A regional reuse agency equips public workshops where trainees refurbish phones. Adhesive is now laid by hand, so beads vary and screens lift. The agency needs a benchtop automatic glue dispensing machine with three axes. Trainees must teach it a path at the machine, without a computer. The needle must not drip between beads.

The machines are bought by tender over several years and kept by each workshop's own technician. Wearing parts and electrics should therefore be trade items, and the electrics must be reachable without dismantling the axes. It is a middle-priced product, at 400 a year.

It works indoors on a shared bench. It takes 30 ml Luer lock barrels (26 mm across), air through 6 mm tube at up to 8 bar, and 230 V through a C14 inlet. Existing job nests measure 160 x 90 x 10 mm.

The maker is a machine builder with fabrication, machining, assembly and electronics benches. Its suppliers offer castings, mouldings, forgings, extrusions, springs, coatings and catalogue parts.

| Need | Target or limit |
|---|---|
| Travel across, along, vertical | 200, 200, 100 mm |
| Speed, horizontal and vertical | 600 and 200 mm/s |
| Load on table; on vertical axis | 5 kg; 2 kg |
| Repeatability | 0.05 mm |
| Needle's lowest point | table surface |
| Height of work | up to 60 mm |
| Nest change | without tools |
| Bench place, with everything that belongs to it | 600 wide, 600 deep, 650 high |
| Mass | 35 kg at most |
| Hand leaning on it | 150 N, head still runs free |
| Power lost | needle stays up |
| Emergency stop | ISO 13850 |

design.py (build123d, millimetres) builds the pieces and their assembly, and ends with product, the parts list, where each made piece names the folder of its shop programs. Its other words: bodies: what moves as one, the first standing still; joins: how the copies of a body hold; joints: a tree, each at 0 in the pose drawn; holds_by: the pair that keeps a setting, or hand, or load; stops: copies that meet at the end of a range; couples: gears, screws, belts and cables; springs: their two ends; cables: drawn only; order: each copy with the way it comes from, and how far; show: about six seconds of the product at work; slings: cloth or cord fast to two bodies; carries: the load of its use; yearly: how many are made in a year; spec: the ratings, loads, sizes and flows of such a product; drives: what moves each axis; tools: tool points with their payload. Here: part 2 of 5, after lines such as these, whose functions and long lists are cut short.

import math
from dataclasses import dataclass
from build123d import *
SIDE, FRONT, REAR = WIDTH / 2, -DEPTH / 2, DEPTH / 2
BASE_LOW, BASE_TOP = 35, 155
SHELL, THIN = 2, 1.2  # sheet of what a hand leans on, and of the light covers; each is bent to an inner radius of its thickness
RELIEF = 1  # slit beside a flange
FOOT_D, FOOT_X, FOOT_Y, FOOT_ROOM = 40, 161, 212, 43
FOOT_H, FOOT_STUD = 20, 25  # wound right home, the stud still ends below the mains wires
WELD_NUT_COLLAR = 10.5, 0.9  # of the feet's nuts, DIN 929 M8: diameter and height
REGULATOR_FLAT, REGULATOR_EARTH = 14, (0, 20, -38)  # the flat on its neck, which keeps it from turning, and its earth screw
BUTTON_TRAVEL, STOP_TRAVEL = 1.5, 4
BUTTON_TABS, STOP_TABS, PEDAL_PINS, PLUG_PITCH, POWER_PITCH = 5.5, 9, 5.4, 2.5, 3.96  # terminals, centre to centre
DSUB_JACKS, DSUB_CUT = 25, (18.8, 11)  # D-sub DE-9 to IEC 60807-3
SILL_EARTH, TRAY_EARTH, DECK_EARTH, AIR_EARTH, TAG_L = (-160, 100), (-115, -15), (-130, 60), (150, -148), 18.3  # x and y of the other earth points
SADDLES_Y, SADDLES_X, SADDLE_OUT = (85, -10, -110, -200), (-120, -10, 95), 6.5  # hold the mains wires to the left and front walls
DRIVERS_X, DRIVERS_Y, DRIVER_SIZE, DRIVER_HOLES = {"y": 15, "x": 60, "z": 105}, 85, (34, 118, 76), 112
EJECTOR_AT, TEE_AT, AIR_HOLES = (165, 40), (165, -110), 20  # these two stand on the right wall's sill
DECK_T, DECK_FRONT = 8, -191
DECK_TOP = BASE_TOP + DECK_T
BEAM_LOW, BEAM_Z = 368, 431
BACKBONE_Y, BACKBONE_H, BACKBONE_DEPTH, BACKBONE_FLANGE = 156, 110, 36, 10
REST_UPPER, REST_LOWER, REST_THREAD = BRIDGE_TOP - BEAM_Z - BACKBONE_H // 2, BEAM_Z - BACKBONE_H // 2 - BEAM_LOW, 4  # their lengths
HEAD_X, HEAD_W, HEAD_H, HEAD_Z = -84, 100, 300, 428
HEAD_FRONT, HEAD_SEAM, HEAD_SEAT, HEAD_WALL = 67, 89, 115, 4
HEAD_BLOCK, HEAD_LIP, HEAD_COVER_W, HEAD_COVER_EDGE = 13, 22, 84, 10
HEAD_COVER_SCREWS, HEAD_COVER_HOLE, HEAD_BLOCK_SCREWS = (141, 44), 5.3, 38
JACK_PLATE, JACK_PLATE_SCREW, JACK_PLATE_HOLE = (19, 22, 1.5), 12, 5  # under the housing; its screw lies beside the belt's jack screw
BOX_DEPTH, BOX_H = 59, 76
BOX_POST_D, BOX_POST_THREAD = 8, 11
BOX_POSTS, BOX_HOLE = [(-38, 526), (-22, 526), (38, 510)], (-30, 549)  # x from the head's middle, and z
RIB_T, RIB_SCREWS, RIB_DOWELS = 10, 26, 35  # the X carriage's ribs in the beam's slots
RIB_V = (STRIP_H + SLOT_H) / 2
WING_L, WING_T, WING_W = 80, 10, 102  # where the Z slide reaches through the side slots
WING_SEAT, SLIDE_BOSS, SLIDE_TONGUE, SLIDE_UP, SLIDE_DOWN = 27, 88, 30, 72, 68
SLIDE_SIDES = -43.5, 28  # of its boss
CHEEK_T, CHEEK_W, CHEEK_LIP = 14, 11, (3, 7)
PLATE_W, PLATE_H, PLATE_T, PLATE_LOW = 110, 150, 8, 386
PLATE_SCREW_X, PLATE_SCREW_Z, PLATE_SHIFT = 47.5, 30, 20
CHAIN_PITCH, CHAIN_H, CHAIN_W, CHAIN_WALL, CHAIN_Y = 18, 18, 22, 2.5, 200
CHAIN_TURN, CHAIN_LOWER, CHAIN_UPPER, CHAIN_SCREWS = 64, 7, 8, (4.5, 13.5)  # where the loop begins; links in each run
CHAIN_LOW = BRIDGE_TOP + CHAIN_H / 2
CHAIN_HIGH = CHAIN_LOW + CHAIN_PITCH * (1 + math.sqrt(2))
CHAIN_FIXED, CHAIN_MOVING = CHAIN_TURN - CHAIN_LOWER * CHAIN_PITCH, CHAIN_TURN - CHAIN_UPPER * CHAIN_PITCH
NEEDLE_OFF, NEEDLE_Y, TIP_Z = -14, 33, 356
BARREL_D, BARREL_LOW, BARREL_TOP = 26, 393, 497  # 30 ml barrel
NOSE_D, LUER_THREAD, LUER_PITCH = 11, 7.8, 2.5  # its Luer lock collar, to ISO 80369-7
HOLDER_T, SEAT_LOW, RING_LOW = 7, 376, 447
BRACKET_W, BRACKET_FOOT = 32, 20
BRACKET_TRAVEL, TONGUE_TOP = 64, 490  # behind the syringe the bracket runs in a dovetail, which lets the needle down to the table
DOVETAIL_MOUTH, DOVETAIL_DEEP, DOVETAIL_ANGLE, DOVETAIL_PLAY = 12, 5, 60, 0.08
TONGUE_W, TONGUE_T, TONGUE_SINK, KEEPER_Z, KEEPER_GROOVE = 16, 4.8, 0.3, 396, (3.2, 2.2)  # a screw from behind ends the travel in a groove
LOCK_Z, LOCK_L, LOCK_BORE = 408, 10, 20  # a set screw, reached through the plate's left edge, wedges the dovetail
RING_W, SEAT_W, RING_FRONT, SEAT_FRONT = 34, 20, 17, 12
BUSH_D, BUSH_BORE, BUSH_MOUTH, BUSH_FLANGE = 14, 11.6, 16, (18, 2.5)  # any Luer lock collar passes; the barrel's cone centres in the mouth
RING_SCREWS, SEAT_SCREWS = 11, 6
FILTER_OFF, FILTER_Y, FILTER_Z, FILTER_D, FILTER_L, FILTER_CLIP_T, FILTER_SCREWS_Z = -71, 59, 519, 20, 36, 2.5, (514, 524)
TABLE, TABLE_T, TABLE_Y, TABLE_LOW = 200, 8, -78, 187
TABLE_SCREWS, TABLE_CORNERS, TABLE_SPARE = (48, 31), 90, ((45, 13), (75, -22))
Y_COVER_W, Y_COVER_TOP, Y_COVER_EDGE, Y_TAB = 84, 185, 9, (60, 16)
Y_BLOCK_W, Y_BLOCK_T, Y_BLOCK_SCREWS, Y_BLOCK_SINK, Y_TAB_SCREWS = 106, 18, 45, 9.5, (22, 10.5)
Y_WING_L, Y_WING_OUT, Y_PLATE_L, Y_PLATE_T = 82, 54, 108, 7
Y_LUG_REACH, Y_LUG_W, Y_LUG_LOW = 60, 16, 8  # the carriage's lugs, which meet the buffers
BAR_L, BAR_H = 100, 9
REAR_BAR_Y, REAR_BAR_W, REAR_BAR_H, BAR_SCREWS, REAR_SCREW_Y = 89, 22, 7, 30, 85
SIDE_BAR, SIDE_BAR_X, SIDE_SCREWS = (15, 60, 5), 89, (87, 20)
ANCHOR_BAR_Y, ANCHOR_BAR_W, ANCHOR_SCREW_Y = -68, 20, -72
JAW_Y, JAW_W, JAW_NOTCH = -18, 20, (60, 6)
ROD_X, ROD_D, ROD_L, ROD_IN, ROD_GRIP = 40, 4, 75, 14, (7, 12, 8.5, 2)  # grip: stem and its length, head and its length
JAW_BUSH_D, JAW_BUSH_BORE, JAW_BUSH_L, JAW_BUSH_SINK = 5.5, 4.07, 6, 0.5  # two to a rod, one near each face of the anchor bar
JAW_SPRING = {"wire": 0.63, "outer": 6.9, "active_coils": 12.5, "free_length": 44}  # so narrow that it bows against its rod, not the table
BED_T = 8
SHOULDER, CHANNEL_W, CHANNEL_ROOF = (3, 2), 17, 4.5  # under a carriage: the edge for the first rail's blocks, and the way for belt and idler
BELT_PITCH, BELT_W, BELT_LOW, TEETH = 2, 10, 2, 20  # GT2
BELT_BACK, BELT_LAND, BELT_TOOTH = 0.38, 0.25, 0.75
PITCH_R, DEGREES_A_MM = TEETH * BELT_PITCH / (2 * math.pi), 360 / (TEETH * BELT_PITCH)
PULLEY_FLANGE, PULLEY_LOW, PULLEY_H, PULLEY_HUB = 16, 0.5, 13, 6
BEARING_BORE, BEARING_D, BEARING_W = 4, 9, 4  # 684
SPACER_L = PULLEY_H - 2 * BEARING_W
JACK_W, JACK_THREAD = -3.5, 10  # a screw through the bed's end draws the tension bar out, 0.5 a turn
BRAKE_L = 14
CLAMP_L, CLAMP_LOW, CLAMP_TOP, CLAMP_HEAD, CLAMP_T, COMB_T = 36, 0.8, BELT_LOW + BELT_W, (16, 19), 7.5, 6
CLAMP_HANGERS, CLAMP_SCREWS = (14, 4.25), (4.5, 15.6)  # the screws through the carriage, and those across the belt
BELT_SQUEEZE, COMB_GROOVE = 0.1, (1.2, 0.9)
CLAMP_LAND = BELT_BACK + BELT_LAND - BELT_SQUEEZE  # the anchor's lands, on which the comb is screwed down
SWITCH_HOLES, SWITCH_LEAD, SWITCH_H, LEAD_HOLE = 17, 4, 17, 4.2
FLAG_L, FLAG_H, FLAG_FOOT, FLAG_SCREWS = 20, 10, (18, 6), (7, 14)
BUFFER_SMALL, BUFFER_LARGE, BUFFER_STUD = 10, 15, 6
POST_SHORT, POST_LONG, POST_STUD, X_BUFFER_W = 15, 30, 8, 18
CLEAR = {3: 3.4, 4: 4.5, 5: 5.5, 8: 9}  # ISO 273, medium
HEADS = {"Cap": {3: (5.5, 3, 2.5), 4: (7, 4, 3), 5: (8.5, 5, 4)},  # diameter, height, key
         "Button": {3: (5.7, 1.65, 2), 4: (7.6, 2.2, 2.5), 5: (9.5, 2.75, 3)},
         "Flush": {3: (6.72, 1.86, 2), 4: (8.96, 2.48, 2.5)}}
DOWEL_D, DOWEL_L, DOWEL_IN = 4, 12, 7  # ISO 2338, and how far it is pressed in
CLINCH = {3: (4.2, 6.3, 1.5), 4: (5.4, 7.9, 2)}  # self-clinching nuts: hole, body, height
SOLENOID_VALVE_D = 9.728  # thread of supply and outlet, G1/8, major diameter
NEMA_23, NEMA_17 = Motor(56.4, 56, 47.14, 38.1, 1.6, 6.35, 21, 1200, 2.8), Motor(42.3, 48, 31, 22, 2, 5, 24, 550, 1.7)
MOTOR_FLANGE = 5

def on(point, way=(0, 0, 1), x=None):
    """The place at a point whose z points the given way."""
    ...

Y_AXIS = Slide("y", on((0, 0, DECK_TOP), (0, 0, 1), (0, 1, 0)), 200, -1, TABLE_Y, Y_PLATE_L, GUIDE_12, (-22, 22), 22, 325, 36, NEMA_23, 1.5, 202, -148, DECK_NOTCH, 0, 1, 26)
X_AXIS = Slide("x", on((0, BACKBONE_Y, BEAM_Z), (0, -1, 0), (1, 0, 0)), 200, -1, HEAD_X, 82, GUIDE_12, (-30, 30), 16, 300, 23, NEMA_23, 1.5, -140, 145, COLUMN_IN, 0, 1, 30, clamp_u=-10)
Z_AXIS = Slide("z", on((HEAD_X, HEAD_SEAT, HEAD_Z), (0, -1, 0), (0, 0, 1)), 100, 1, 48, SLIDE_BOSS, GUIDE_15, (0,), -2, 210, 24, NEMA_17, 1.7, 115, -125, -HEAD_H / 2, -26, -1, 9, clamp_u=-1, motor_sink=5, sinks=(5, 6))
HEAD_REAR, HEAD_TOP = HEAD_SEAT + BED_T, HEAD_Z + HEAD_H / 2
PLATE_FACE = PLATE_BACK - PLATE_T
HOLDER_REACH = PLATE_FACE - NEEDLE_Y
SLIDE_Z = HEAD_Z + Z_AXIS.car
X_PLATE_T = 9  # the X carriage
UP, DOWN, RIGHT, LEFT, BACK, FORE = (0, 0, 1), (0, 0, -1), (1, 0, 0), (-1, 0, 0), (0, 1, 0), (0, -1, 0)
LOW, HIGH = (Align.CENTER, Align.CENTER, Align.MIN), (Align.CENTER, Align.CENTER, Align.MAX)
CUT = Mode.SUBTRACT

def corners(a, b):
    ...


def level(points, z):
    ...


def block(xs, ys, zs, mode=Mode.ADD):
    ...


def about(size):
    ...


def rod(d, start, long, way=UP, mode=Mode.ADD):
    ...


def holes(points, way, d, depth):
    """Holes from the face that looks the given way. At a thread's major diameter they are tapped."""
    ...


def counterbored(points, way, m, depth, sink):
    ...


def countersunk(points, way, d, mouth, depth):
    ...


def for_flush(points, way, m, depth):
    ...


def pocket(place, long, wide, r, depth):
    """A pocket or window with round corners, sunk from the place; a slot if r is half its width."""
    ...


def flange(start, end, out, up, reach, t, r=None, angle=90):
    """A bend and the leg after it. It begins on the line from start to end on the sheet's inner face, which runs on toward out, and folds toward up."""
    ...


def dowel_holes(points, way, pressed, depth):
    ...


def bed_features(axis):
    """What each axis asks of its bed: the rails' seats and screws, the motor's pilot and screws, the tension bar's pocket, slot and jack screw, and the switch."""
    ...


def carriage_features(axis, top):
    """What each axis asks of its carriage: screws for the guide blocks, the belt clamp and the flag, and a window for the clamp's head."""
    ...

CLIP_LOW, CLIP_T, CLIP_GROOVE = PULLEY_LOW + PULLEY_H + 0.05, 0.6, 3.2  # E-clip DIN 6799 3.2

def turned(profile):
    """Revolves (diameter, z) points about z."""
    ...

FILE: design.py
def make_idler_spacer():
    """Between the bearings' inner rings."""
    with BuildPart() as part:
        turned([(BEARING_BORE + 0.2, 0), (6, 0), (6, SPACER_L), (BEARING_BORE + 0.2, SPACER_L)])
    return part.part


def clamp_half(face, thick):
    """A bar along the belt, with a head above the belt for the two screws."""
    with BuildSketch(Plane.XZ.offset(-face)) as outline:
        with Locations((0, CLAMP_LOW)):
            Rectangle(CLAMP_L, CLAMP_TOP - CLAMP_LOW, align=(Align.CENTER, Align.MIN))
            Rectangle(CLAMP_HEAD[0], CLAMP_HEAD[1] - CLAMP_LOW, align=(Align.CENTER, Align.MIN))
        fillet([v for v in outline.vertices() if abs(v.X) < CLAMP_L / 2 - 1 and abs(v.Y - CLAMP_TOP) < 0.1], 1.5)
    extrude(outline.sketch, amount=-thick)


CLAMP_HOLES = [(u, -CLAMP_LAND, CLAMP_SCREWS[1]) for u in about(2 * CLAMP_SCREWS[0])]


def make_belt_anchor():
    """The belt's back lies in its channel. Origin: on the bed, under the middle of the channel's floor."""
    with BuildPart() as part:
        clamp_half(-CLAMP_LAND, CLAMP_LAND + CLAMP_T)
        block(about(CLAMP_L), (-CLAMP_LAND, 0), (BELT_LOW - 0.2, CLAMP_TOP + 0.2), CUT)
        holes(CLAMP_HOLES, FORE, 3, CLAMP_LAND + CLAMP_T)
        holes([(u, CLAMP_HANGERS[1], CLAMP_TOP) for u in about(2 * CLAMP_HANGERS[0])], UP, 3, CLAMP_TOP - CLAMP_LOW)
    return part.part


def make_belt_comb():
    """Screwed down on the anchor's lands, it takes the belt's teeth and squeezes the belt between them. Origin: as the anchor's."""
    with BuildPart() as part:
        clamp_half(-CLAMP_LAND - COMB_T, COMB_T)
        with BuildSketch(Plane.XZ.offset(CLAMP_LAND)):
            with GridLocations(BELT_PITCH, 0, CLAMP_L // BELT_PITCH + 1, 1):
                SlotCenterToCenter(2 * (CLAMP_TOP + 0.2), COMB_GROOVE[0], rotation=90)
        extrude(amount=COMB_GROOVE[1], mode=CUT)
        holes(CLAMP_HOLES, BACK, CLEAR[3], COMB_T)
    return part.part


def make_home_flag():
    """Origin: on the carriage's end, at its underside, in the blade's middle plane."""
    with BuildPart() as part:
        block((0, THIN), (1.5 * THIN, FLAG_FOOT[0]), (0, FLAG_FOOT[1]))
        flange((THIN, 1.5 * THIN, 0), (THIN, 1.5 * THIN, FLAG_FOOT[1]), FORE, RIGHT, FLAG_L + 2 - 2 * THIN, THIN)
        block((FLAG_L - 8, FLAG_L + 2), about(THIN), (FLAG_FOOT[1] - FLAG_H, 0))
        holes([(THIN, v, FLAG_FOOT[1] / 2) for v in FLAG_SCREWS], RIGHT, 3.2, THIN)
    return part.part


# ---- Y axis and table
def make_y_carriage():
    """In the Y axis's frame, about its middle. Its wings dip under the cover's edges."""
    seat, top, web, riser = Y_AXIS.top, Y_AXIS.top + Y_PLATE_T, (36, 38.5), Y_COVER_W / 2 + 1
    with BuildPart() as part:
        block(about(Y_PLATE_L), about(2 * web[1]), (seat, top))
        for s in (-1, 1):
            block(about(Y_WING_L), (web[0] if s > 0 else Y_AXIS.shoulder, s * Y_WING_OUT), (4, seat))
            block(about(Y_WING_L), (s * (riser + 0.5), s * Y_WING_OUT), (4, TABLE_LOW - DECK_TOP))
            block((s * Y_PLATE_L / 2, s * Y_LUG_REACH), [v - Y_TAB_SCREWS[0] for v in about(Y_LUG_W)], (Y_LUG_LOW, top))
        block(about(Y_PLATE_L), about(CHANNEL_W), (seat, top - CHANNEL_ROOF), CUT)
        carriage_features(Y_AXIS, top)
        holes(level(corners(2 * TABLE_SCREWS[1], 2 * TABLE_SCREWS[0]), TABLE_LOW - DECK_TOP), UP, 4, 12)
    return part.part


def make_y_end_block():
    """Origin: the middle of its underside; the cover meets it at +y."""
    high = Y_COVER_TOP - BASE_TOP
    with BuildPart() as part:
        Box(Y_BLOCK_W, Y_BLOCK_T, high, align=LOW)
        chamfer(part.edges().filter_by(Axis.Z), 1)
        chamfer(part.faces().sort_by(Axis.Z)[-1].edges(), 0.8)
        counterbored([(s * Y_BLOCK_SCREWS, 0, high) for s in (-1, 1)], UP, 4, high, Y_BLOCK_SINK)
        holes([(s * Y_TAB_SCREWS[0], Y_BLOCK_T / 2, high - Y_TAB_SCREWS[1]) for s in (-1, 1)], BACK, 4, 10)
    return part.part


Y_COVER_L = REAR - DECK_FRONT - 2 * Y_BLOCK_T


def make_y_cover():
    """Origin: the middle of its top."""
    a, b, bend = Y_COVER_W / 2 - 2 * SHELL, Y_COVER_L / 2 - 2 * SHELL, 2 * SHELL
    with BuildPart() as part:
        block(about(2 * a), about(2 * b), (-SHELL, 0))
        for s in (-1, 1):
            flange((s * a, -b, -SHELL), (s * a, b, -SHELL), (s, 0, 0), DOWN, Y_COVER_EDGE - bend, SHELL)
            flange((-Y_TAB[0] / 2, s * b, -SHELL), (Y_TAB[0] / 2, s * b, -SHELL), (0, s, 0), DOWN, Y_TAB[1] - bend, SHELL)
            for x in (-Y_TAB[0] / 2 - RELIEF, Y_TAB[0] / 2):
                block((x, x + RELIEF), (s * b, s * (b - RELIEF)), (-SHELL, 0), CUT)
            holes([(x, s * Y_COVER_L / 2, -Y_TAB_SCREWS[1]) for x in about(2 * Y_TAB_SCREWS[0])], (0, s, 0), CLEAR[4], SHELL)
    return part.part


BAR_HOLES = {"rear": [(x, REAR_SCREW_Y) for x in about(2 * BAR_SCREWS)], "side": corners(2 * SIDE_SCREWS[0], 2 * SIDE_SCREWS[1]), "anchor": [(x, ANCHOR_SCREW_Y) for x in about(2 * BAR_SCREWS)]}


def make_table():
    """Origin: the middle of its top."""
    with BuildPart() as part:
        Box(TABLE, TABLE, TABLE_T, align=HIGH)
        fillet(part.edges().filter_by(Axis.Z), 2)
        for_flush(level(corners(2 * TABLE_SCREWS[0], 2 * TABLE_SCREWS[1]), 0), UP, 4, TABLE_T)
        holes(level(sum(BAR_HOLES.values(), []) + corners(2 * TABLE_CORNERS, 2 * TABLE_CORNERS) + [(s * x, y) for x, y in TABLE_SPARE for s in (-1, 1)], 0), UP, 4, TABLE_T)
    return part.part


def stop_bar(long, wide, high, screws, slot):
    with BuildPart() as part:
        Box(long, wide, high, align=LOW)
        chamfer(part.edges().filter_by(Axis.Z), 0.5)
        for x in about(2 * screws):
            pocket(on((x, 0, high), UP, BACK), slot, CLEAR[4], CLEAR[4] / 2, high)
    return part.part


def make_rear_bar():
    return stop_bar(BAR_L, REAR_BAR_W, REAR_BAR_H, BAR_SCREWS, 16)


def make_side_bar():
    return stop_bar(SIDE_BAR[1], SIDE_BAR[0], SIDE_BAR[2], SIDE_SCREWS[1], 10)


def make_anchor_bar():
    with BuildPart() as part:
        Box(BAR_L, ANCHOR_BAR_W, BAR_H, align=LOW)
        chamfer(part.edges().filter_by(Axis.Z), 0.5)
        holes([(x, y - ANCHOR_BAR_Y, BAR_H) for x, y in BAR_HOLES["anchor"]], UP, CLEAR[4], BAR_H)
        countersunk([(x, ANCHOR_BAR_W / 2, BAR_H / 2) for x in about(2 * ROD_X)], BACK, JAW_BUSH_D, JAW_BUSH_D + 0.6, ANCHOR_BAR_W)
        holes([(0, ANCHOR_BAR_W / 2, BAR_H / 2)], BACK, 4, POST_STUD + 3)  # for the jaw's stop
    return part.part


def make_jaw():
    """Origin: on the table, under its middle; it runs 0.3 clear of the table."""
    with BuildPart() as part:
        block(about(BAR_L), about(JAW_W), (0.3, BAR_H))
        chamfer(part.edges().filter_by(Axis.Z), 0.5)
        pocket(Pos(0, JAW_W / 2, BAR_H), JAW_NOTCH[0], 2 * JAW_NOTCH[1], 4, BAR_H)
        countersunk([(x, -JAW_W / 2, BAR_H / 2) for x in about(2 * ROD_X)], FORE, ROD_D + 0.01, ROD_D + 0.6, ROD_IN + 2)
        for s in (-1, 1):
            holes([(s * BAR_L / 2, 0, BAR_H / 2)], (s, 0, 0), 3, BAR_L / 2 - ROD_X)
    return part.part


ROD_PRESSED = ROD_L - (JAW_Y - JAW_W / 2 + ROD_IN - (ANCHOR_BAR_Y - ANCHOR_BAR_W / 2))
JAW_GAP = JAW_Y - JAW_W / 2 - (ANCHOR_BAR_Y + ANCHOR_BAR_W / 2)


def make_jaw_grip():
    """Pressed on the jaw's rod. Origin: the end that stops on the anchor bar."""
    stem, stem_l, head, head_l = ROD_GRIP
    end = -stem_l - head_l
    with BuildPart() as part:
        turned([(0, end), (head - 1, end), (head, end + 0.5), (head, -stem_l), (stem, -stem_l), (stem, 0), (0, 0)])
        countersunk([(0, 0, 0)], UP, ROD_D - 0.03, ROD_D + 0.6, ROD_PRESSED + 0.8)
    return part.part


JAW_SPRING_L, JAW_TRAVEL = JAW_GAP, JAW_GAP - POST_SHORT  # a hexagon spacer on the anchor bar stops the jaw


def make_jaw_bush():
    """Origin: the end toward the jaw."""
    press = JAW_BUSH_D + 0.05
    with BuildPart() as part:
        turned([(JAW_BUSH_BORE, -JAW_BUSH_L), (press - 0.6, -JAW_BUSH_L), (press, 0.3 - JAW_BUSH_L), (press, 0), (JAW_BUSH_BORE, 0)])
    return part.part


def make_jaw_spring():
    with BuildPart() as part:
        rod(JAW_SPRING["outer"], (0, 0, 0), JAW_SPRING_L)
        rod(JAW_SPRING["outer"] - 2 * JAW_SPRING["wire"], (0, 0, 0), JAW_SPRING_L, mode=CUT)
    return part.part


# ---- Head
RIB_HOLES = corners(2 * RIB_SCREWS, 2 * RIB_V)
RIB_TOP = BACKBONE_Y - HEAD_REAR


def make_x_carriage():
    """In the X axis's frame, about its middle."""
    seat, top = X_AXIS.top, X_AXIS.top + X_PLATE_T
    with BuildPart() as part:
        block(about(X_AXIS.car_l), about(2 * RIB_V + RIB_T), (seat, top))
        for v in about(2 * RIB_V):
            block(about(X_AXIS.car_l), (v - RIB_T / 2, v + RIB_T / 2), (top, RIB_TOP))
        block(about(X_AXIS.car_l), (X_AXIS.shoulder - SHOULDER[0], X_AXIS.shoulder), (seat - SHOULDER[1], seat))
        block(about(X_AXIS.car_l), about(CHANNEL_W), (seat, top - CHANNEL_ROOF), CUT)
        carriage_features(X_AXIS, top)
        holes(level(RIB_HOLES, RIB_TOP), UP, 4, 12)
        dowel_holes([(u, RIB_V, RIB_TOP) for u in about(2 * RIB_DOWELS)], UP, True, DOWEL_IN + 1)
    return part.part


def z_body_section():
    """The extruded channel, as v and w."""
    a, high = HEAD_W / 2, HEAD_SEAT - HEAD_SEAM
    half = [(a, -BED_T), (a, high), (a - HEAD_WALL, high), (a - HEAD_WALL, 0)]
    return half + [(-v, w) for v, w in half[::-1]]


POST_HOLES = [(z - HEAD_Z, -x) for x, z in BOX_POSTS]
HEAD_RIB_HOLES = [(BEAM_Z - HEAD_Z + v, u) for u, v in RIB_HOLES]
HEAD_BLOCK_HOLES = corners(HEAD_H - HEAD_BLOCK, 2 * HEAD_BLOCK_SCREWS)


def make_z_body():
    """In the Z axis's frame."""
    with BuildPart() as part:
        with BuildSketch(Plane.YZ):
            Polygon(*z_body_section(), align=None)
        extrude(amount=HEAD_H / 2, both=True)
        bed_features(Z_AXIS)
        for_flush(level(HEAD_RIB_HOLES, 0), UP, 4, BED_T)
        for_flush(level(HEAD_BLOCK_HOLES, -BED_T), DOWN, 4, BED_T)
        dowel_holes([(BEAM_Z - HEAD_Z + RIB_V, v, -BED_T) for v in about(2 * RIB_DOWELS)], DOWN, False, BED_T)
        holes(level(POST_HOLES, 0), UP, CLEAR[3], BED_T)
        countersunk([(-HEAD_H / 2, Z_AXIS.belt_v + JACK_PLATE_SCREW, JACK_W)], LEFT, 3, 4.2, 8)
    return part.part


def make_jack_plate():
    """Keeps the jack screw's head off the paint, and backs the lower end block. Origin: on the housing, at the jack screw."""
    long, wide, thick = JACK_PLATE
    with BuildPart() as part:
        with BuildSketch():
            with Locations((long / 2 - 4.2, JACK_PLATE_SCREW / 2)):
                RectangleRounded(long, wide, 2)
        extrude(amount=thick)
        countersunk([(0, 0, thick), (0, JACK_PLATE_SCREW, thick)], UP, JACK_PLATE_HOLE, HEADS["Flush"][3][0], thick)
    return part.part


HEAD_FACE = HEAD_SEAT - HEAD_FRONT  # the cover's face, above the Z axis's bed
BUFFER_W = WING_SEAT + 3


def make_z_end_block():
    """Origin: on the Z axis's bed, at the housing's end; it reaches inward along -x."""
    face = HEAD_FACE - THIN
    with BuildPart() as part:
        block((-HEAD_BLOCK, 0), about(HEAD_W - 2 * HEAD_WALL - 0.3), (0, face))
        block((-HEAD_BLOCK, 0), about(HEAD_W), (HEAD_SEAT - HEAD_SEAM + 0.1, face))
        block((-HEAD_LIP, 0), about(HEAD_W), (HEAD_FACE - HEAD_COVER_EDGE, face))
        holes([(-HEAD_BLOCK / 2, v, 0) for v in about(2 * HEAD_BLOCK_SCREWS)], DOWN, 4, 12)
        countersunk([(HEAD_COVER_SCREWS[0] - HEAD_H / 2, v, face) for v in about(2 * HEAD_COVER_SCREWS[1])], UP, 3, HEAD_COVER_HOLE, 9)
        holes([(-HEAD_BLOCK, 0, BUFFER_W)], LEFT, 4, 9.5)
    return part.part


def make_z_cover():
    """Origin: the middle of its face."""
    a, b = HEAD_H / 2 - HEAD_LIP, HEAD_COVER_W / 2 - 2 * THIN
    with BuildPart() as part:
        block(about(HEAD_H), about(2 * b), (-THIN, 0))
        for s in (-1, 1):
            block((s * a, s * HEAD_H / 2), about(HEAD_W), (-THIN, 0))
            flange((RELIEF - a, s * b, -THIN), (a - RELIEF, s * b, -THIN), (0, s, 0), DOWN, HEAD_COVER_EDGE - 2 * THIN, THIN)
            for u in (-a, a - RELIEF):
                block((u, u + RELIEF), (s * b, s * (b - RELIEF)), (-THIN, 0), CUT)
        countersunk(level(corners(2 * HEAD_COVER_SCREWS[0], 2 * HEAD_COVER_SCREWS[1]), 0), UP, HEAD_COVER_HOLE, HEADS["Flush"][3][0], THIN)
    return part.part


SLIDE_TOP = WING_SEAT + WING_T
WING_HOLES = corners(2 * PLATE_SCREW_Z, 2 * PLATE_SCREW_X)


def make_z_slide():
    """In the Z axis's frame, about its middle."""
    seat = Z_AXIS.top
    with BuildPart() as part:
        block(about(SLIDE_BOSS), SLIDE_SIDES, (seat, SLIDE_TOP))
        block(about(SLIDE_BOSS), about(WING_W), (WING_SEAT, SLIDE_TOP))
        block((-SLIDE_DOWN, SLIDE_UP), about(SLIDE_TONGUE), (WING_SEAT, SLIDE_TOP))  # meets the buffers
        fillet([e for e in part.edges().filter_by(Axis.Z) if abs(abs(e.center().X) - SLIDE_BOSS / 2) < 0.1 and abs(e.center().Y) < SLIDE_TONGUE / 2 + 0.1], 3.5)
        block(about(SLIDE_BOSS), (Z_AXIS.shoulder - SHOULDER[0], Z_AXIS.shoulder), (seat - SHOULDER[1], seat))
        for u, v in Z_AXIS.hanger_holes:  # pads for the belt clamp
            block((u - 4, u + 4), (SLIDE_SIDES[0], v + 3), (CLAMP_TOP, seat))
        carriage_features(Z_AXIS, SLIDE_TOP)
        holes(level(WING_HOLES, SLIDE_TOP), UP, 3, WING_T)
        holes([(-SLIDE_DOWN + 13, SLIDE_TONGUE / 2, WING_SEAT + WING_T / 2)], BACK, 4.5, SLIDE_TONGUE)
    return part.part


def make_box_post():
    long = BOX_DEPTH - THIN
    with BuildPart() as part:
        rod(BOX_POST_D, (0, 0, 0), long)
        chamfer(part.edges().filter_by(GeomType.CIRCLE), 0.4)
        holes([(0, 0, 0)], DOWN, 3, BOX_POST_THREAD)
        holes([(0, 0, long)], UP, 3, BOX_POST_THREAD)
    return part.part


BOX_Z = HEAD_TOP - BOX_H / 2


def make_motor_box():
    """Origin: the middle of its back, outside; it opens toward -y."""
    a, b = HEAD_W / 2 - 2 * THIN, BOX_H / 2 - 2 * THIN
    with BuildPart() as part:
        block(about(2 * a), (-THIN, 0), about(2 * b))
        for s in (-1, 1):
            flange((-a, -THIN, s * b), (a, -THIN, s * b), (0, 0, s), FORE, BOX_DEPTH - 2 * THIN, THIN)
            flange((s * a, -THIN, -b), (s * a, -THIN, b), (s, 0, 0), FORE, BOX_DEPTH - 2 * THIN, THIN)
            block(about(HEAD_W), (-BOX_DEPTH, -3 * THIN), (s * (BOX_H / 2 - THIN), s * BOX_H / 2))  # top and bottom lap over the sides
            block((s * (HEAD_W / 2 - THIN), s * HEAD_W / 2), (-BOX_DEPTH, -3 * THIN), about(BOX_H - 2 * THIN - 0.5))
        holes([(x, 0, z - BOX_Z) for x, z in BOX_POSTS], BACK, CLEAR[3], THIN)
        holes([(BOX_HOLE[0], 0, BOX_HOLE[1] - BOX_Z)], BACK, 16, THIN)
    return part.part


def make_chain_bracket():
    """Origin: on the motor box's back, in the head's middle, at the height of the chain's underside."""
    shelf, end, rim = CHAIN_HIGH - CHAIN_H / 2, CHAIN_MOVING - HEAD_X, 6
    xs = end - rim, end + CHAIN_PITCH + rim
    with BuildPart() as part:
        block((BOX_POSTS[0][0] - rim, BOX_POSTS[2][0] + rim), (0, SHELL), (BOX_POSTS[2][1] - rim - shelf, -2 * SHELL))
        flange(*[(x, SHELL, -2 * SHELL) for x in xs], UP, BACK, CHAIN_Y + CHAIN_W / 2 - HEAD_REAR - BOX_DEPTH - 2 * SHELL, SHELL)
        for x in (xs[0] - SHELL, xs[1]):
            block((x, x + SHELL), (0, SHELL), (-2 * SHELL - RELIEF, 0), CUT)
        holes([(x, SHELL, z - shelf) for x, z in BOX_POSTS], BACK, CLEAR[3], SHELL)
        holes([(end + x, CHAIN_Y - HEAD_REAR - BOX_DEPTH, 0) for x in CHAIN_SCREWS], UP, CLINCH[3][0], SHELL)
    return part.part

def make_cheek():
    """Origin: on the slide's wing, midway between its screws; the lip lies at +y."""
    out = WING_W / 2 + CHEEK_LIP[0] - PLATE_SCREW_X
    with BuildPart() as part:
        block(about(WING_L), (out - CHEEK_W, out), (0, CHEEK_T))
        block(about(WING_L), (out - CHEEK_LIP[0] + 0.1, out), (-CHEEK_LIP[1], 0))
        holes([(u, 0, CHEEK_T) for u in about(2 * PLATE_SCREW_Z)], UP, CLEAR[3], CHEEK_T)
    return part.part


PLATE_MID, DOVETAIL_FLARE = PLATE_LOW + PLATE_H / 2, 1 / math.tan(math.radians(DOVETAIL_ANGLE))
LOCK_AT, LOCK_REACH = (-PLATE_W / 2, LOCK_Z - PLATE_MID, -PLATE_T / 2), PLATE_W / 2 + NEEDLE_OFF - DOVETAIL_MOUTH / 2 + 1


def make_tool_plate():
    """Origin: the middle of its face; its y points up."""
    screws = [(x, SLIDE_Z + z - PLATE_MID) for z, x in WING_HOLES]
    mouth, base = DOVETAIL_MOUTH / 2, DOVETAIL_MOUTH / 2 + DOVETAIL_DEEP * DOVETAIL_FLARE
    with BuildPart() as part:
        Box(PLATE_W, PLATE_H, PLATE_T, align=HIGH)
        fillet(part.edges().filter_by(Axis.Z), 4)
        with BuildSketch(Plane.XZ.offset(PLATE_MID - TONGUE_TOP)):  # the dovetail is open below, and ends as its cutter leaves it
            with Locations((NEEDLE_OFF, 0)):
                Polygon((mouth, 0), (-mouth, 0), (-base, -DOVETAIL_DEEP), (base, -DOVETAIL_DEEP), align=None)
        extrude(amount=TONGUE_TOP - PLATE_LOW, mode=CUT)
        with Locations((NEEDLE_OFF, TONGUE_TOP - PLATE_MID, 0)):
            Cone(base, mouth, DOVETAIL_DEEP, align=HIGH, mode=CUT)
        holes([(NEEDLE_OFF, KEEPER_Z - PLATE_MID, -PLATE_T)], DOWN, 3, PLATE_T - DOVETAIL_DEEP)
        holes([LOCK_AT], LEFT, 4, LOCK_REACH)
        holes([LOCK_AT], LEFT, CLEAR[4], LOCK_BORE)
        for_flush(level(screws, 0), UP, 3, PLATE_T)
        holes([(x, y - PLATE_SHIFT, 0) for x, y in screws], UP, CLEAR[4], PLATE_T)
        holes([(0, 0, 0), (-NEEDLE_OFF, 0, 0), (-NEEDLE_OFF / 2, -10, 0)], UP, 4, PLATE_T)
        for s in (-1, 1):
            holes([(s * PLATE_W / 2, z - PLATE_MID, -PLATE_T / 2) for z in FILTER_SCREWS_Z], (s, 0, 0), 3, 8)
    return part.part


BRACKET_LOW = SEAT_LOW + HOLDER_T
BRACKET_H, TONGUE_L, TONGUE_NECK = RING_LOW - BRACKET_LOW, TONGUE_TOP - BRACKET_LOW, DOVETAIL_MOUTH - DOVETAIL_PLAY


def make_syringe_bracket():
    """Origin: on the tool plate, in the middle of its lower end; its y points up. The dovetail tongue on its back sets the needle's height."""
    half = [(BRACKET_FOOT / 2, 0), (BRACKET_W / 2, 17), (BRACKET_W / 2, BRACKET_H)]
    flank = [(TONGUE_W / 2, -TONGUE_T), (TONGUE_W / 2, (TONGUE_NECK - TONGUE_W) / 2 / DOVETAIL_FLARE), (TONGUE_NECK / 2, 0)]
    with BuildPart() as part:
        with BuildSketch():
            Polygon(*half, *[(-x, y) for x, y in half[::-1]], align=None)
        extrude(amount=HOLDER_T)
        with BuildSketch(Plane.XZ):
            Polygon(*flank, *[(-x, z) for x, z in flank[::-1]], align=None)
        extrude(amount=-TONGUE_L)
        block(about(TONGUE_W), (BRACKET_H, TONGUE_L), (-TONGUE_SINK, 0), CUT)
        pocket(on((0, KEEPER_Z - BRACKET_LOW + BRACKET_TRAVEL / 2, -TONGUE_T), DOWN, BACK), BRACKET_TRAVEL + 3.1, KEEPER_GROOVE[0], KEEPER_GROOVE[0] / 2, KEEPER_GROOVE[1])
        holes([(x, 0, HOLDER_T / 2) for x in about(2 * SEAT_SCREWS)], FORE, 3, 7)
        holes([(x, BRACKET_H, HOLDER_T / 2) for x in about(2 * RING_SCREWS)], BACK, 3, 8)
    return part.part


def holder(wide, front, bore, screws, heads):
    """A plate round the syringe, with a thumb screw in front. Origin: on the syringe's axis, on its underside."""
    a, cut = wide / 2, wide / 4
    with BuildPart() as part:
        with BuildSketch():
            Polygon((cut - a, -front), (a - cut, -front), (a, cut + 1 - front), (a, HOLDER_REACH - 0.2), (-a, HOLDER_REACH - 0.2), (-a, cut + 1 - front), align=None)
        extrude(amount=HOLDER_T)
        countersunk([(0, 0, HOLDER_T)], UP, bore, bore + 0.8, HOLDER_T)
        holes([(x, HOLDER_REACH - HOLDER_T / 2, HOLDER_T * (heads is UP)) for x in about(2 * screws)], heads, CLEAR[3], HOLDER_T)
        holes([(0, -front, HOLDER_T / 2)], FORE, 3, front)
    return part.part


def make_syringe_ring():
    return holder(RING_W, RING_FRONT, BARREL_D + 0.3, RING_SCREWS, UP)


def make_syringe_seat():
    return holder(SEAT_W, SEAT_FRONT, BUSH_D, SEAT_SCREWS, DOWN)


def make_nose_bush():
    """Origin: the underside of its flange. The thumb screw passes through its side."""
    with BuildPart() as part:
        turned([(0, -HOLDER_T + 0.5), (BUSH_D - 0.1, -HOLDER_T + 0.5), (BUSH_D - 0.1, 0), (BUSH_FLANGE[0], 0), BUSH_FLANGE, (0, BUSH_FLANGE[1])])
        countersunk([(0, 0, BUSH_FLANGE[1])], UP, BUSH_BORE, BUSH_MOUTH, HOLDER_T + BUSH_FLANGE[1])
        holes([(0, -BUSH_D / 2, -HOLDER_T / 2)], FORE, 3.2, BUSH_D / 2)
    return part.part


# ---- Bought parts: fasteners
def make_screw(kind, m, long):
    """ISO 4762, ISO 7380 or ISO 10642. Origin: the face that bears, or the top of a countersunk head."""
    d, high, key = HEADS[kind][m]
    shank = [(0, -long), (m - 0.6, -long), (m, 0.3 - long)]
    with BuildPart() as part:
        if kind == "Button":
            with BuildSketch(Plane.XZ):
                with BuildLine():
                    Polyline((0.2 * d, high), (0, high), *[(a / 2, z) for a, z in shank], (m / 2, 0), (d / 2, 0), (d / 2, 0.15 * high))
                    RadiusArc((d / 2, 0.15 * high), (0.2 * d, high), -0.6 * d)
                make_face()
            revolve(axis=Axis.Z)
        else:
            turned(shank + ([(m, 0), (d, 0), (d, 0.9 * high), (0.9 * d, high), (0, high)] if kind == "Cap" else [(m, -high), (d, 0), (0, 0)]))
        with BuildSketch(Plane.XY.offset(high * (kind != "Flush"))):
            RegularPolygon(key / 2, 6, major_radius=False)
        extrude(amount=-0.55 * high, mode=CUT)
    return part.part


def hexagon(flats, low, high):
    with BuildSketch(Plane.XY.offset(low)) as section:
        RegularPolygon(flats / 2, 6, major_radius=False)
    extrude(section.sketch, amount=high - low)


def make_nut(m, flats, high):
    with BuildPart() as part:
        hexagon(flats, 0, high)
        rod(m, (0, 0, 0), high, mode=CUT)
    return part.part


def make_sleeve(d, bore, low, high):
    with BuildPart() as part:
        rod(d, (0, 0, low), high - low)
        if bore:
            rod(bore, (0, 0, low), high - low, mode=CUT)
    return part.part


def make_set_screw(m, long):
    """ISO 4026. Origin: the middle of its top."""
    with BuildPart() as part:
        turned([(0, -long), (m - 0.7, -long), (m, 0.35 - long), (m, 0), (0, 0)])
        with BuildSketch():
            RegularPolygon(m / 4, 6, major_radius=False)
        extrude(amount=-m / 2, mode=CUT)
    return part.part


def make_dowel():
    with BuildPart() as part:
        rod(DOWEL_D, (0, 0, 0), DOWEL_L)
        chamfer(part.edges().filter_by(GeomType.CIRCLE), 0.4)
    return part.part


def make_jaw_rod():
    """Origin: where it leaves its grip."""
    with BuildPart() as part:
        rod(ROD_D - 0.01, (0, 0, -ROD_PRESSED), ROD_L)
        chamfer(part.edges().filter_by(GeomType.CIRCLE), 0.4)
    return part.part


def make_clinch_nut(m):
    shank, body, high = CLINCH[m]
    with BuildPart() as part:
        turned([(m, -0.9), (shank, -0.9), (shank, 0), (body, 0), (body, high), (m, high)])
    return part.part


def make_blind_standoff(long):
    """Self-clinching, M3. Origin: its closed end, flush with the sheet. The hexagon that sinks into the sheet is left off"""
    d = CLINCH[3][0]
    with BuildPart() as part:
        turned([(0, 0), (d, 0), (d, long - 0.2), (d - 0.4, long), (0, long)])
        holes([(0, 0, long)], UP, 3, REST_THREAD)
    return part.part


def make_weld_nut():
    """DIN 929 M8. Origin: the face that lies on the sheet; its collar centres it in the hole."""
    d, high = WELD_NUT_COLLAR
    with BuildPart() as part:
        add(make_nut(8, 14, 6.5))
        turned([(CLEAR[8], -high), (d - 0.6, -high), (d, 0.3 - high), (d, 0), (CLEAR[8], 0)])
    return part.part


def make_insert_nut():
    """ISO 10511 M4."""
    with BuildPart() as part:
        hexagon(7, 0, 3.2)
        rod(6.4, (0, 0, 3.2), 1.8)
        rod(4, (0, 0, 0), 5, mode=CUT)
    return part.part


def make_wire_saddle():
    """Origin: on the wall; the wires run along x."""
    with BuildPart() as part:
        Box(16, 16, 2, align=LOW)
        block(about(4), about(9), (0, SADDLE_OUT + 4.5))
        block(about(4), about(6), (SADDLE_OUT - 3, SADDLE_OUT + 3), CUT)
    return part.part


def make_e_clip():
    with BuildPart() as part:
        with BuildSketch():
            Circle(3.5)
            Circle(CLIP_GROOVE / 2, mode=CUT)
            Polygon((0, -1.3), (4, -1.3), (4, 1.3), (0, 1.3), align=None, mode=CUT)
        extrude(amount=CLIP_T)
    return part.part


def make_thumb_screw():
    with BuildPart() as part:
        turned([(0, -8), (2.4, -8), (3, -7.7), (3, 0), (7, 0), (7, 2.2), (6, 2.8), (0, 2.8)])
        with PolarLocations(3.7, 12):
            Cylinder(0.5, 2.8, align=LOW, mode=CUT)
    return part.part


def make_foot():
    with BuildPart() as part:
        turned([(0, 0), (FOOT_D - 2, 0), (FOOT_D, 1), (FOOT_D, 10), (18, FOOT_H), (8, FOOT_H), (8, 12), (0, 12)])
    return part.part


def make_buffer(size):
    """Origin: the face that seats; its M4 stud points down."""
    with BuildPart() as part:
        rod(size, (0, 0, 0), size)
        rod(4, (0, 0, 0), BUFFER_STUD, DOWN)
    return part.part


def make_buffer_post(long):
    """A hexagon standoff. Origin: the face that seats; its M4 stud points down."""
    with BuildPart() as part:
        hexagon(7, 0, long)
        rod(4, (0, 0, 0), POST_STUD, DOWN)
        holes([(0, 0, long)], UP, 4, POST_STUD)
    return part.part


def make_grommet(hole, bore, sheet):
    """Origin: on the sheet's outer face."""
    with BuildPart() as part:
        turned([(bore, -sheet - 1.5), (hole + 4, -sheet - 1.5), (hole + 4, -sheet), (hole, -sheet), (hole, 0), (hole + 4, 0), (hole + 4, 1.5), (bore, 1.5)])
    return part.part


def make_lead_bush():
    """Origin: on the bed's underside."""
    with BuildPart() as part:
        turned([(3.1, 0.2 - BED_T), (LEAD_HOLE + 0.08, 0.2 - BED_T), (LEAD_HOLE + 0.08, 0), (6.5, 0), (6.5, 1.2), (3.1, 1.2)])
    return part.part


# ---- Bought parts: guides and drives
def rail_section(guide, long, play):
    w, n, h = guide.width / 2 + play, 0.42 * guide.width + play, guide.high
    half = [(w, -play), (w, 0.45 * h), (n, 0.58 * h), (n, 0.68 * h), (w, 0.8 * h), (w, h + play)]
    with BuildSketch(Plane.YZ) as section:
        Polygon(*half, *[(-v, z) for v, z in half[::-1]], align=None)
    extrude(section.sketch, amount=long / 2, both=True, mode=CUT if play else Mode.ADD)


def make_rail(axis):
    with BuildPart() as part:
        rail_section(axis.guide, axis.rail_l, 0)
        with Locations(*[(u - axis.rail_mid, 0, axis.guide.high) for u, v in axis.rail_holes if v == axis.rails[0]]):
            CounterBoreHole(1.75, 3, 4.5)
    return part.part


def make_guide_block(guide):
    with BuildPart() as part:
        block(about(guide.steel_l), about(guide.block_w), (guide.gap, guide.top))
        block(about(guide.block_l), about(guide.block_w - 0.8), (guide.gap, guide.top - 0.5))  # end caps with their seals
        rail_section(guide, guide.block_l, 0.05)
        holes(level(corners(*guide.holes), guide.top), UP, 3, guide.deep)
    return part.part


def make_motor(motor):
    """Origin: the middle of the flange's face; the socket for its lead lies at -x."""
    with BuildPart() as part:
        Box(motor.side, motor.side, motor.long, align=HIGH)
        chamfer(part.edges().filter_by(Axis.Z), 4)
        bolts = corners(motor.bolts, motor.bolts)
        if motor is NEMA_23:
            for x, y in bolts:
                block((x - math.copysign(4.8, x), 2 * x), (y - math.copysign(4.8, y), 2 * y), (-motor.long, -MOTOR_FLANGE), CUT)
        holes(level(bolts, 0), UP, *((5.1, MOTOR_FLANGE) if motor is NEMA_23 else (3, 4.5)))
        rod(motor.pilot, (0, 0, 0), motor.boss)
        rod(motor.shaft + 0.08, (0, 0, motor.boss), 20, DOWN, CUT)
        block((-motor.side / 2 - 5, 0), about(14), (2 - motor.long, 10 - motor.long))
    return part.part


def make_motor_brake():
    """On the Z motor's back. Origin: the motor's."""
    with BuildPart() as part:
        block(about(NEMA_17.side), about(NEMA_17.side), (-NEMA_17.long - BRAKE_L, -NEMA_17.long))
        chamfer(part.edges().filter_by(Axis.Z), 4)
    return part.part


def make_motor_shaft(motor):
    with BuildPart() as part:
        rod(motor.shaft, (0, 0, motor.reach), motor.reach + 18, DOWN)
        block((motor.shaft / 2 - 0.5, motor.shaft), about(motor.shaft), (3, motor.reach), CUT)
    return part.part


def make_pulley(bore, hub):
    """GT2, 20 teeth, for a belt of 10. Origin: under its lower flange; the hub, if it has one, hangs below."""
    tip = PITCH_R - BELT_LAND - 0.02
    with BuildPart() as part:
        with BuildSketch():
            Circle(tip)
            with PolarLocations(tip, TEETH):
                Rectangle(2 * BELT_TOOTH + 0.1, 1.3, mode=CUT)
        extrude(amount=PULLEY_H)
        rod(PULLEY_FLANGE, (0, 0, -hub), hub + 1)
        rod(PULLEY_FLANGE, (0, 0, PULLEY_H - 1), 1)
        rod(bore, (0, 0, -hub), hub + PULLEY_H, mode=CUT)
        if not hub:  # the idler's bearings stop on a shoulder
            add(make_sleeve(bore, bore - 1, BEARING_W, PULLEY_H - BEARING_W))
        for way in (RIGHT, BACK) if hub else ():
            rod(3, (0, 0, -hub / 2), PULLEY_FLANGE, way, CUT)
    return part.part


def make_bearing_ring(inner):
    with BuildPart() as part:
        if inner:
            turned([(BEARING_BORE, 0), (5.6, 0), (5.6, BEARING_W), (BEARING_BORE, BEARING_W)])
        else:
            turned([(7.6, 0), (BEARING_D, 0), (BEARING_D, BEARING_W), (7.6, BEARING_W), (7.6, BEARING_W - 0.3), (5.7, BEARING_W - 0.3), (5.7, 0.3), (7.6, 0.3)])
    return part.part


def make_belt(axis):
    """Endless. In its axis's frame."""
    low, high = sorted((axis.motor_u, axis.idler_u))
    run, turn, root = high - low, math.pi * PITCH_R, PITCH_R - BELT_LAND

    def spot(s, r):  # s along the pitch line
        s %= 2 * (run + turn)
        back, s = s >= run + turn, s % (run + turn)
        a = max(s - run, 0) / PITCH_R
        u, v = min(s, run) - run / 2 + r * math.sin(a), r * math.cos(a)
        return (low + high) / 2 + (-u if back else u), axis.belt_v + (-v if back else v)

    tooth = ((-0.6, root), (-0.35, root - BELT_TOOTH), (0.35, root - BELT_TOOTH), (0.6, root))
    with BuildPart() as part:
        with BuildSketch(Plane.XY.offset(BELT_LOW)):
            with Locations(((low + high) / 2, axis.belt_v)):
                SlotCenterToCenter(run, 2 * (PITCH_R + BELT_BACK))
            Polygon(*[spot(k * BELT_PITCH + s, r) for k in range(round(run + TEETH)) for s, r in tooth][::-1], align=None, mode=CUT)
        extrude(amount=BELT_W)
    return part.part


def make_home_switch():
    with BuildPart() as part:
        block(about(7), about(SWITCH_HOLES + 7), (0, 3))
        block(about(7), about(10.6), (0, SWITCH_H))
        block(about(7), about(4.6), (7, SWITCH_H), CUT)
        holes([(0, v, 3) for v in about(SWITCH_HOLES)], UP, 3.2, 3)
    return part.part


def make_drag_chain():
    """Origin: on the bench under the chain's middle plane, at x = 0."""
    slant = CHAIN_PITCH / math.sqrt(2)
    links = [(CHAIN_FIXED + k * CHAIN_PITCH, CHAIN_LOW, 0) for k in range(CHAIN_LOWER)]
    links += [(CHAIN_TURN, CHAIN_LOW, 45), (CHAIN_TURN + slant, CHAIN_LOW + slant, 90), (CHAIN_TURN + slant, CHAIN_HIGH - slant, 135)]
    links += [(CHAIN_TURN - k * CHAIN_PITCH, CHAIN_HIGH, 180) for k in range(CHAIN_UPPER)]
    with BuildPart() as link:
        for s in (-1, 1):
            inner, outer = s * (CHAIN_W / 2 - CHAIN_WALL), s * CHAIN_W / 2
            block((0, CHAIN_PITCH), (inner, outer - s * 0.6), about(CHAIN_H - 0.6))
            block((0, CHAIN_PITCH - CHAIN_H / 2 - 0.8), (inner, outer), about(CHAIN_H))
            rod(CHAIN_H - 0.1, (0, inner, 0), CHAIN_WALL - 0.1, (0, s, 0))
            rod(4, (0, outer, 0), 0.5, (0, -s, 0), CUT)
            block((2, 8), about(CHAIN_W - 1), (s * (CHAIN_H / 2 - 1.8), s * CHAIN_H / 2))
    with BuildPart() as part:
        with Locations(*[Location((x, 0, z), (0, -turn, 0)) for x, z, turn in links]):
            add(link.part)
        for x, z in ((CHAIN_FIXED, CHAIN_LOW), (CHAIN_MOVING, CHAIN_HIGH)):  # the end links have a floor and no bar above
            block((x, x + CHAIN_PITCH), about(CHAIN_W - 2 * CHAIN_WALL), (z - CHAIN_H / 2, z + CHAIN_H / 2), CUT)
            block((x, x + CHAIN_PITCH), about(CHAIN_W - 1), (z - CHAIN_H / 2, z - CHAIN_H / 2 + CHAIN_WALL))
            for_flush([(x + u, 0, z - CHAIN_H / 2 + CHAIN_WALL) for u in CHAIN_SCREWS], UP, 3, CHAIN_WALL)
    return part.part


# ---- Bought parts: controls and sockets. Origin: on the panel's face
def make_button_body():
    with BuildPart() as part:
        turned([(0, -30), (19, -30), (19, -16), (22, -16), (22, 0), (25, 0), (25, 0.8), (22, 2.2), (17.2, 2.2), (17.2, -3 - BUTTON_TRAVEL), (0, -3 - BUTTON_TRAVEL)])
        with Locations((0, 0, -30)):
            with GridLocations(BUTTON_TABS, 0, 3, 1):
                Box(0.5, 2.8, 7, align=HIGH)
    return part.part


def make_button():
    with BuildPart() as part:
        rod(17, (0, 0, -3), 5.5)
        fillet(part.edges().sort_by(Axis.Z)[-1], 0.5)
    return part.part


def make_stop_body():
    with BuildPart() as part:
        turned([(0, -42), (20, -42), (20, -16), (22, -16), (22, 2), (26, 2), (26, 3), (18.2, 3), (18.2, -2 - STOP_TRAVEL), (0, -2 - STOP_TRAVEL)])
        with Locations((0, 0, -42)):
            with GridLocations(STOP_TABS, STOP_TABS, 2, 2):
                Box(0.8, 4.8, 7, align=HIGH)
    return part.part


def make_stop_button():
    with BuildPart() as part:
        turned([(0, -2), (18, -2), (18, 7), (31, 7), (31, 13), (27, 15), (26, 16.5), (0, 17)])
    return part.part


def make_stop_collar():
    with BuildPart() as part:
        turned([(22.2, 0), (50, 0), (50, 1), (48, 2.5), (38, 3), (37, 13), (34, 13), (34, 2), (22.2, 2)])
        with BuildSketch(Plane.XY.offset(7)):  # the guard is low where the fingers go in
            Polygon((0, 0), (-30, 18), (-30, -24), align=None)
        extrude(amount=7, mode=CUT)
    return part.part


def make_gauge_case():
    with BuildPart() as part:
        turned([(0, -40), (10, -40), (10, -24), (40.6, -24), (40.6, 0), (46, 0), (46, 2.5), (43, 4.5), (38, 4.5), (38, 1), (0, 1)])
        holes([(0, 0, -40)], DOWN, 4, 10)
    return part.part


def make_gauge_dial():
    with BuildPart() as part:
        rod(38, (0, 0, 1), 1)
        with BuildSketch(Plane.XY.offset(2)):
            with PolarLocations(16.5, 21, -45, 270, endpoint=True):
                Rectangle(2.6, 0.4)
            with PolarLocations(16, 6, -45, 270, endpoint=True):
                Rectangle(3.6, 0.7)
        extrude(amount=-0.3, mode=CUT)
    return part.part


def make_gauge_pointer():
    with BuildPart() as part:
        with BuildSketch(Plane.XY.offset(2)):
            Circle(2.2)
            with Locations(Rot(0, 0, 150)):
                Polygon((-6, -1.2), (15, -0.3), (15, 0.3), (-6, 1.2), align=None)
        extrude(amount=0.8)
    return part.part


def port(point, way, long, tube):
    """A push-in port for a tube."""
    rod(tube + 5, point, long, way)
    holes([Vector(point) + Vector(way) * long], way, tube, min(long, 10))


def make_regulator():
    with BuildPart() as part:
        rod(30, (0, 0, -SHELL), SHELL + 7)
        block((REGULATOR_FLAT, 15), about(30), (-SHELL, 7), CUT)
        rod(38, (0, 0, -SHELL), 16, DOWN)
        block(about(40), about(40), (-50, -18))
        for s in (-1, 1):
            port((s * 20, 0, -34), (s, 0, 0), 12, 6)
        port((0, 0, -50), DOWN, 10, 4)
        holes([REGULATOR_EARTH], BACK, 4, 7)
    return part.part


def make_regulator_nut():
    with BuildPart() as part:
        rod(35, (0, 0, 0), 6)
        rod(30, (0, 0, 0), 6, mode=CUT)
        with PolarLocations(18.2, 12):
            Cylinder(1.6, 6, align=LOW, mode=CUT)
    return part.part


def make_regulator_knob():
    with BuildPart() as part:
        turned([(0, 7), (27, 7), (26, 26.5), (23.5, 28), (0, 28)])
        with Locations((0, 0, 10)):
            with PolarLocations(14.2, 12):
                Cylinder(1.5, 18, align=LOW, mode=CUT)
    return part.part


def make_throttle():
    with BuildPart() as part:
        rod(10, (0, 0, -SHELL), SHELL + 6)
        holes([(0, 0, 6)], UP, 6.08, 8)
        block(about(16), about(16), (-SHELL - 22, -SHELL))
        for s in (-1, 1):
            port((s * 8, 0, -16), (s, 0, 0), 12, 6)
    return part.part


def make_throttle_knob():
    with BuildPart() as part:
        turned([(0, -2), (6, -2), (6, 8), (8, 8), (8, 13), (0, 13)])
    return part.part


def dsub_shell(grow, low, high, mode=Mode.ADD):
    with BuildSketch(Plane.XY.offset(low)) as shell:
        Trapezoid(17.4 + 2 * grow, 8.2 + 2 * grow, 80)
        fillet(shell.vertices(), 2 + grow)
    extrude(shell.sketch, amount=high - low, mode=mode)


def make_dsub_socket():
    with BuildPart() as part:
        block(about(31), about(12.5), (-SHELL - 2.5, -SHELL))
        dsub_shell(0, -12, 4)
        holes([(x, 0, -SHELL) for x in about(DSUB_JACKS)], UP, 3, 2.5)
        holes([(2.77 * (k - 2), -1.42, 4) for k in range(5)] + [(2.77 * (k - 1.5), 1.42, 4) for k in range(4)], UP, 1.1, 4)
    return part.part


def make_jack_screw():
    with BuildPart() as part:
        hexagon(4.75, 0, 4.5)
        rod(3, (0, 0, 0), 5, DOWN)
    return part.part


def make_dsub_plug():
    """Origin: the hood's face."""
    with BuildPart() as part:
        with BuildSketch():
            RectangleRounded(34, 15, 2)
        extrude(amount=5)
        with BuildSketch(Plane.XZ):
            Polygon((-9.5, 5), (9.5, 5), (9.5, 17), (6, 22), (-6, 22), (-9.5, 17), align=None)
        extrude(amount=7, both=True)
        for k in range(4):  # strain relief
            rod(12.5 - k, (0, 0, 23 + 2.8 * k), 1.8)
        rod(8.5, (0, 0, 22), 11)
        for x in about(DSUB_JACKS):  # locking screws
            rod(5.6, (x, 0, 5), 25)
        dsub_shell(0.6, -4, 0)
        dsub_shell(-0.02, -4, 0, CUT)
    return part.part


def make_pedal_socket():
    with BuildPart() as part:
        turned([(0, -8.5), (12, -8.5), (12, -4), (15, -4), (15, -SHELL), (12, -SHELL), (12, 7.5), (9.6, 7.5), (9.6, 0), (0, 0)])
        for x in about(PEDAL_PINS):
            rod(1, (x, 0, -12), 17)
    return part.part


def make_air_inlet():
    with BuildPart() as part:
        hexagon(17, 0, 5)
        rod(14, (0, 0, 0), 14, DOWN)
        rod(11, (0, 0, -20), 31)
        rod(4, (0, 0, -20), 31, mode=CUT)
        holes([(0, 0, -20)], DOWN, 6, 10)
        holes([(0, 0, 11)], UP, 6, 10)
    return part.part


def make_earth_tag():
    with BuildPart() as part:
        rod(8.5, (0, 0, 0), 0.8)
        block((0, 8), about(4), (0, 0.8))
        rod(4, (7.8, 0, 2), TAG_L - 7.8, RIGHT)
        rod(4.3, (0, 0, 0), 0.8, mode=CUT)
    return part.part


# ---- Bought parts in the base
def make_driver():
    wide, long, high = DRIVER_SIZE
    with BuildPart() as part:
        block(about(wide), about(long), (0, 3))
        block(about(wide), about(long - 14), (0, high - 10))
        with Locations((-wide / 2, 0, high / 2)):  # cooling fins
            with GridLocations(0, 8, 1, 12):
                Box(14, 5, high - 6, mode=CUT)
        for y in (-26, 26):  # plug-in terminals: signals in front, supply and motor behind
            block((2, 14), (y - 18, y + 18), (high - 10, high))
        holes([(0, y, 3) for y in about(DRIVER_HOLES)], UP, CLEAR[3], 3)
    return part.part


def make_air_fitting(tube):
    """G1/8, straight. Origin: the hexagon's underside."""
    with BuildPart() as part:
        hexagon(13, 0, 5)
        rod(SOLENOID_VALVE_D, (0, 0, 0), 6, DOWN)
        port((0, 0, 5), UP, 11.7, tube)
        rod(3, (0, 0, -6), 14, mode=CUT)
    return part.part


def air_block(ends):
    with BuildPart() as part:
        block(about(28), about(14), (0, 16))
        block(about(28), (-14, 0), (0, 4))
        for s in ends:
            port((s * 14, 0, 9), (s, 0, 0), 10, 6)
        port((0, 7, 9), BACK, 10, 6)
        if len(ends) == 1:
            rod(12, (-14, 0, 9), 22, LEFT)  # silencer
        holes([(x, -10, 4) for x in about(AIR_HOLES)], UP, CLEAR[3], 4)
    return part.part


# ---- Bought parts: syringe, filter and pendant
BARREL_BORE, FLANGE_SIZE, HOOK_SIZE = BARREL_D - 2.6, (42, 33, 3), (12, 3)
NOSE_LOW, LUER_TOP = SEAT_LOW + 1, SEAT_LOW + 5


def make_syringe():
    """Origin: on the bench, on its axis. The Luer cone inside its collar is left off"""
    neck = BRACKET_LOW + BUSH_FLANGE[1] - (BUSH_MOUTH - NOSE_D) / 2
    with BuildPart() as part:
        turned([(LUER_THREAD, NOSE_LOW), (NOSE_D, NOSE_LOW), (NOSE_D, neck), (BARREL_D - 3, neck + (BARREL_D - 3 - NOSE_D) / 2), (BARREL_D, BARREL_LOW), (BARREL_D, BARREL_TOP), (BARREL_BORE, BARREL_TOP),
                (BARREL_BORE, BARREL_LOW), (2, neck + 2), (2, LUER_TOP), (LUER_THREAD, LUER_TOP)])
        with BuildSketch(Plane.XY.offset(BARREL_TOP)):
            Ellipse(FLANGE_SIZE[0] / 2, FLANGE_SIZE[1] / 2)
            Circle(BARREL_BORE / 2, mode=CUT)
        extrude(amount=-FLANGE_SIZE[2])
    return part.part


def make_piston():
    with BuildPart() as part:
        turned([(0, -8), (BARREL_BORE + 0.08, 0), (BARREL_BORE + 0.08, 10), (BARREL_BORE - 2, 10), (BARREL_BORE - 2, 1), (0, -6.5)])
    return part.part


def make_tip():
    with BuildPart() as part:
        turned([(0.6, TIP_Z), (1.1, TIP_Z), (5.5, SEAT_LOW), (5.5, NOSE_LOW), (LUER_THREAD, NOSE_LOW), (LUER_THREAD, LUER_TOP), (2, LUER_TOP)])
    return part.part


def make_air_cap():
    """Origin: on the barrel's mouth. Its hooks twist under the flange, close to the barrel: at 8 bar each carries 170 N."""
    end, under, (wide, thick) = FLANGE_SIZE[0] / 2 + 0.3, -FLANGE_SIZE[2], HOOK_SIZE
    with BuildPart() as part:
        with BuildSketch():
            Ellipse(end + thick, BARREL_D / 2 + 1.5)
        extrude(amount=thick)
        turned([(0, -8), (BARREL_BORE - 0.3, -8), (BARREL_BORE - 0.3, -5.5), (BARREL_BORE - 2.4, -5.5), (BARREL_BORE - 2.4, -3.2), (BARREL_BORE - 0.3, -3.2), (BARREL_BORE - 0.3, thick), (12, 5), (7, 5), (7, 9), (0, 9)])
        block(about(2 * (end + thick)), about(wide), (0, thick))
        for s in (-1, 1):
            block((s * end, s * (end + thick)), about(wide), (under, 0))
            block((s * (FLANGE_SIZE[1] / 2 + 0.5), s * (end + thick)), about(wide), (under - thick, under))
        rod(2.5, (0, 0, -8), 17, mode=CUT)
        holes([(0, 0, 9)], UP, 4, 6)
    return part.part


def make_cap_seal():
    with BuildPart() as part:
        Torus(BARREL_BORE / 2 - 0.5, 0.75)
    return part.part


def make_filter():
    """Origin: its middle."""
    a = FILTER_L / 2
    half = [(FILTER_D, a - 1), (FILTER_D - 2, a), (13, a), (13, a + 5), (9, a + 5), (9, a + 7), (12, a + 7), (12, a + 8.5), (4, a + 8.5), (4, a), (2.5, a)]
    with BuildPart() as part:
        turned([(d, -z) for d, z in half[::-1]] + half)
    return part.part


def make_filter_clip():
    """Origin: the filter's middle."""
    wall_x = -FILTER_OFF - PLATE_W / 2
    with BuildPart() as part:
        with BuildSketch(Plane.XY.offset(-15), Plane.XY.offset(10)):
            Circle(FILTER_D / 2 + 3)
            Polygon((0, -5), (wall_x, -5), (wall_x, 6), (0, 6), align=None)
            Rectangle(FILTER_D / 2 + 4, FILTER_D - 1, align=(Align.MAX, Align.CENTER))  # ears
            Circle(FILTER_D / 2, mode=CUT)
            Rectangle(FILTER_D, FILTER_D - 5, align=(Align.MAX, Align.CENTER), mode=CUT)
        extrude(amount=5)
        block((wall_x - FILTER_CLIP_T, wall_x), (-5, 6), about(30))
        holes([(wall_x, PLATE_FACE + PLATE_T / 2 - FILTER_Y, z - FILTER_Z) for z in FILTER_SCREWS_Z], RIGHT, CLEAR[3], FILTER_CLIP_T)
    return part.part
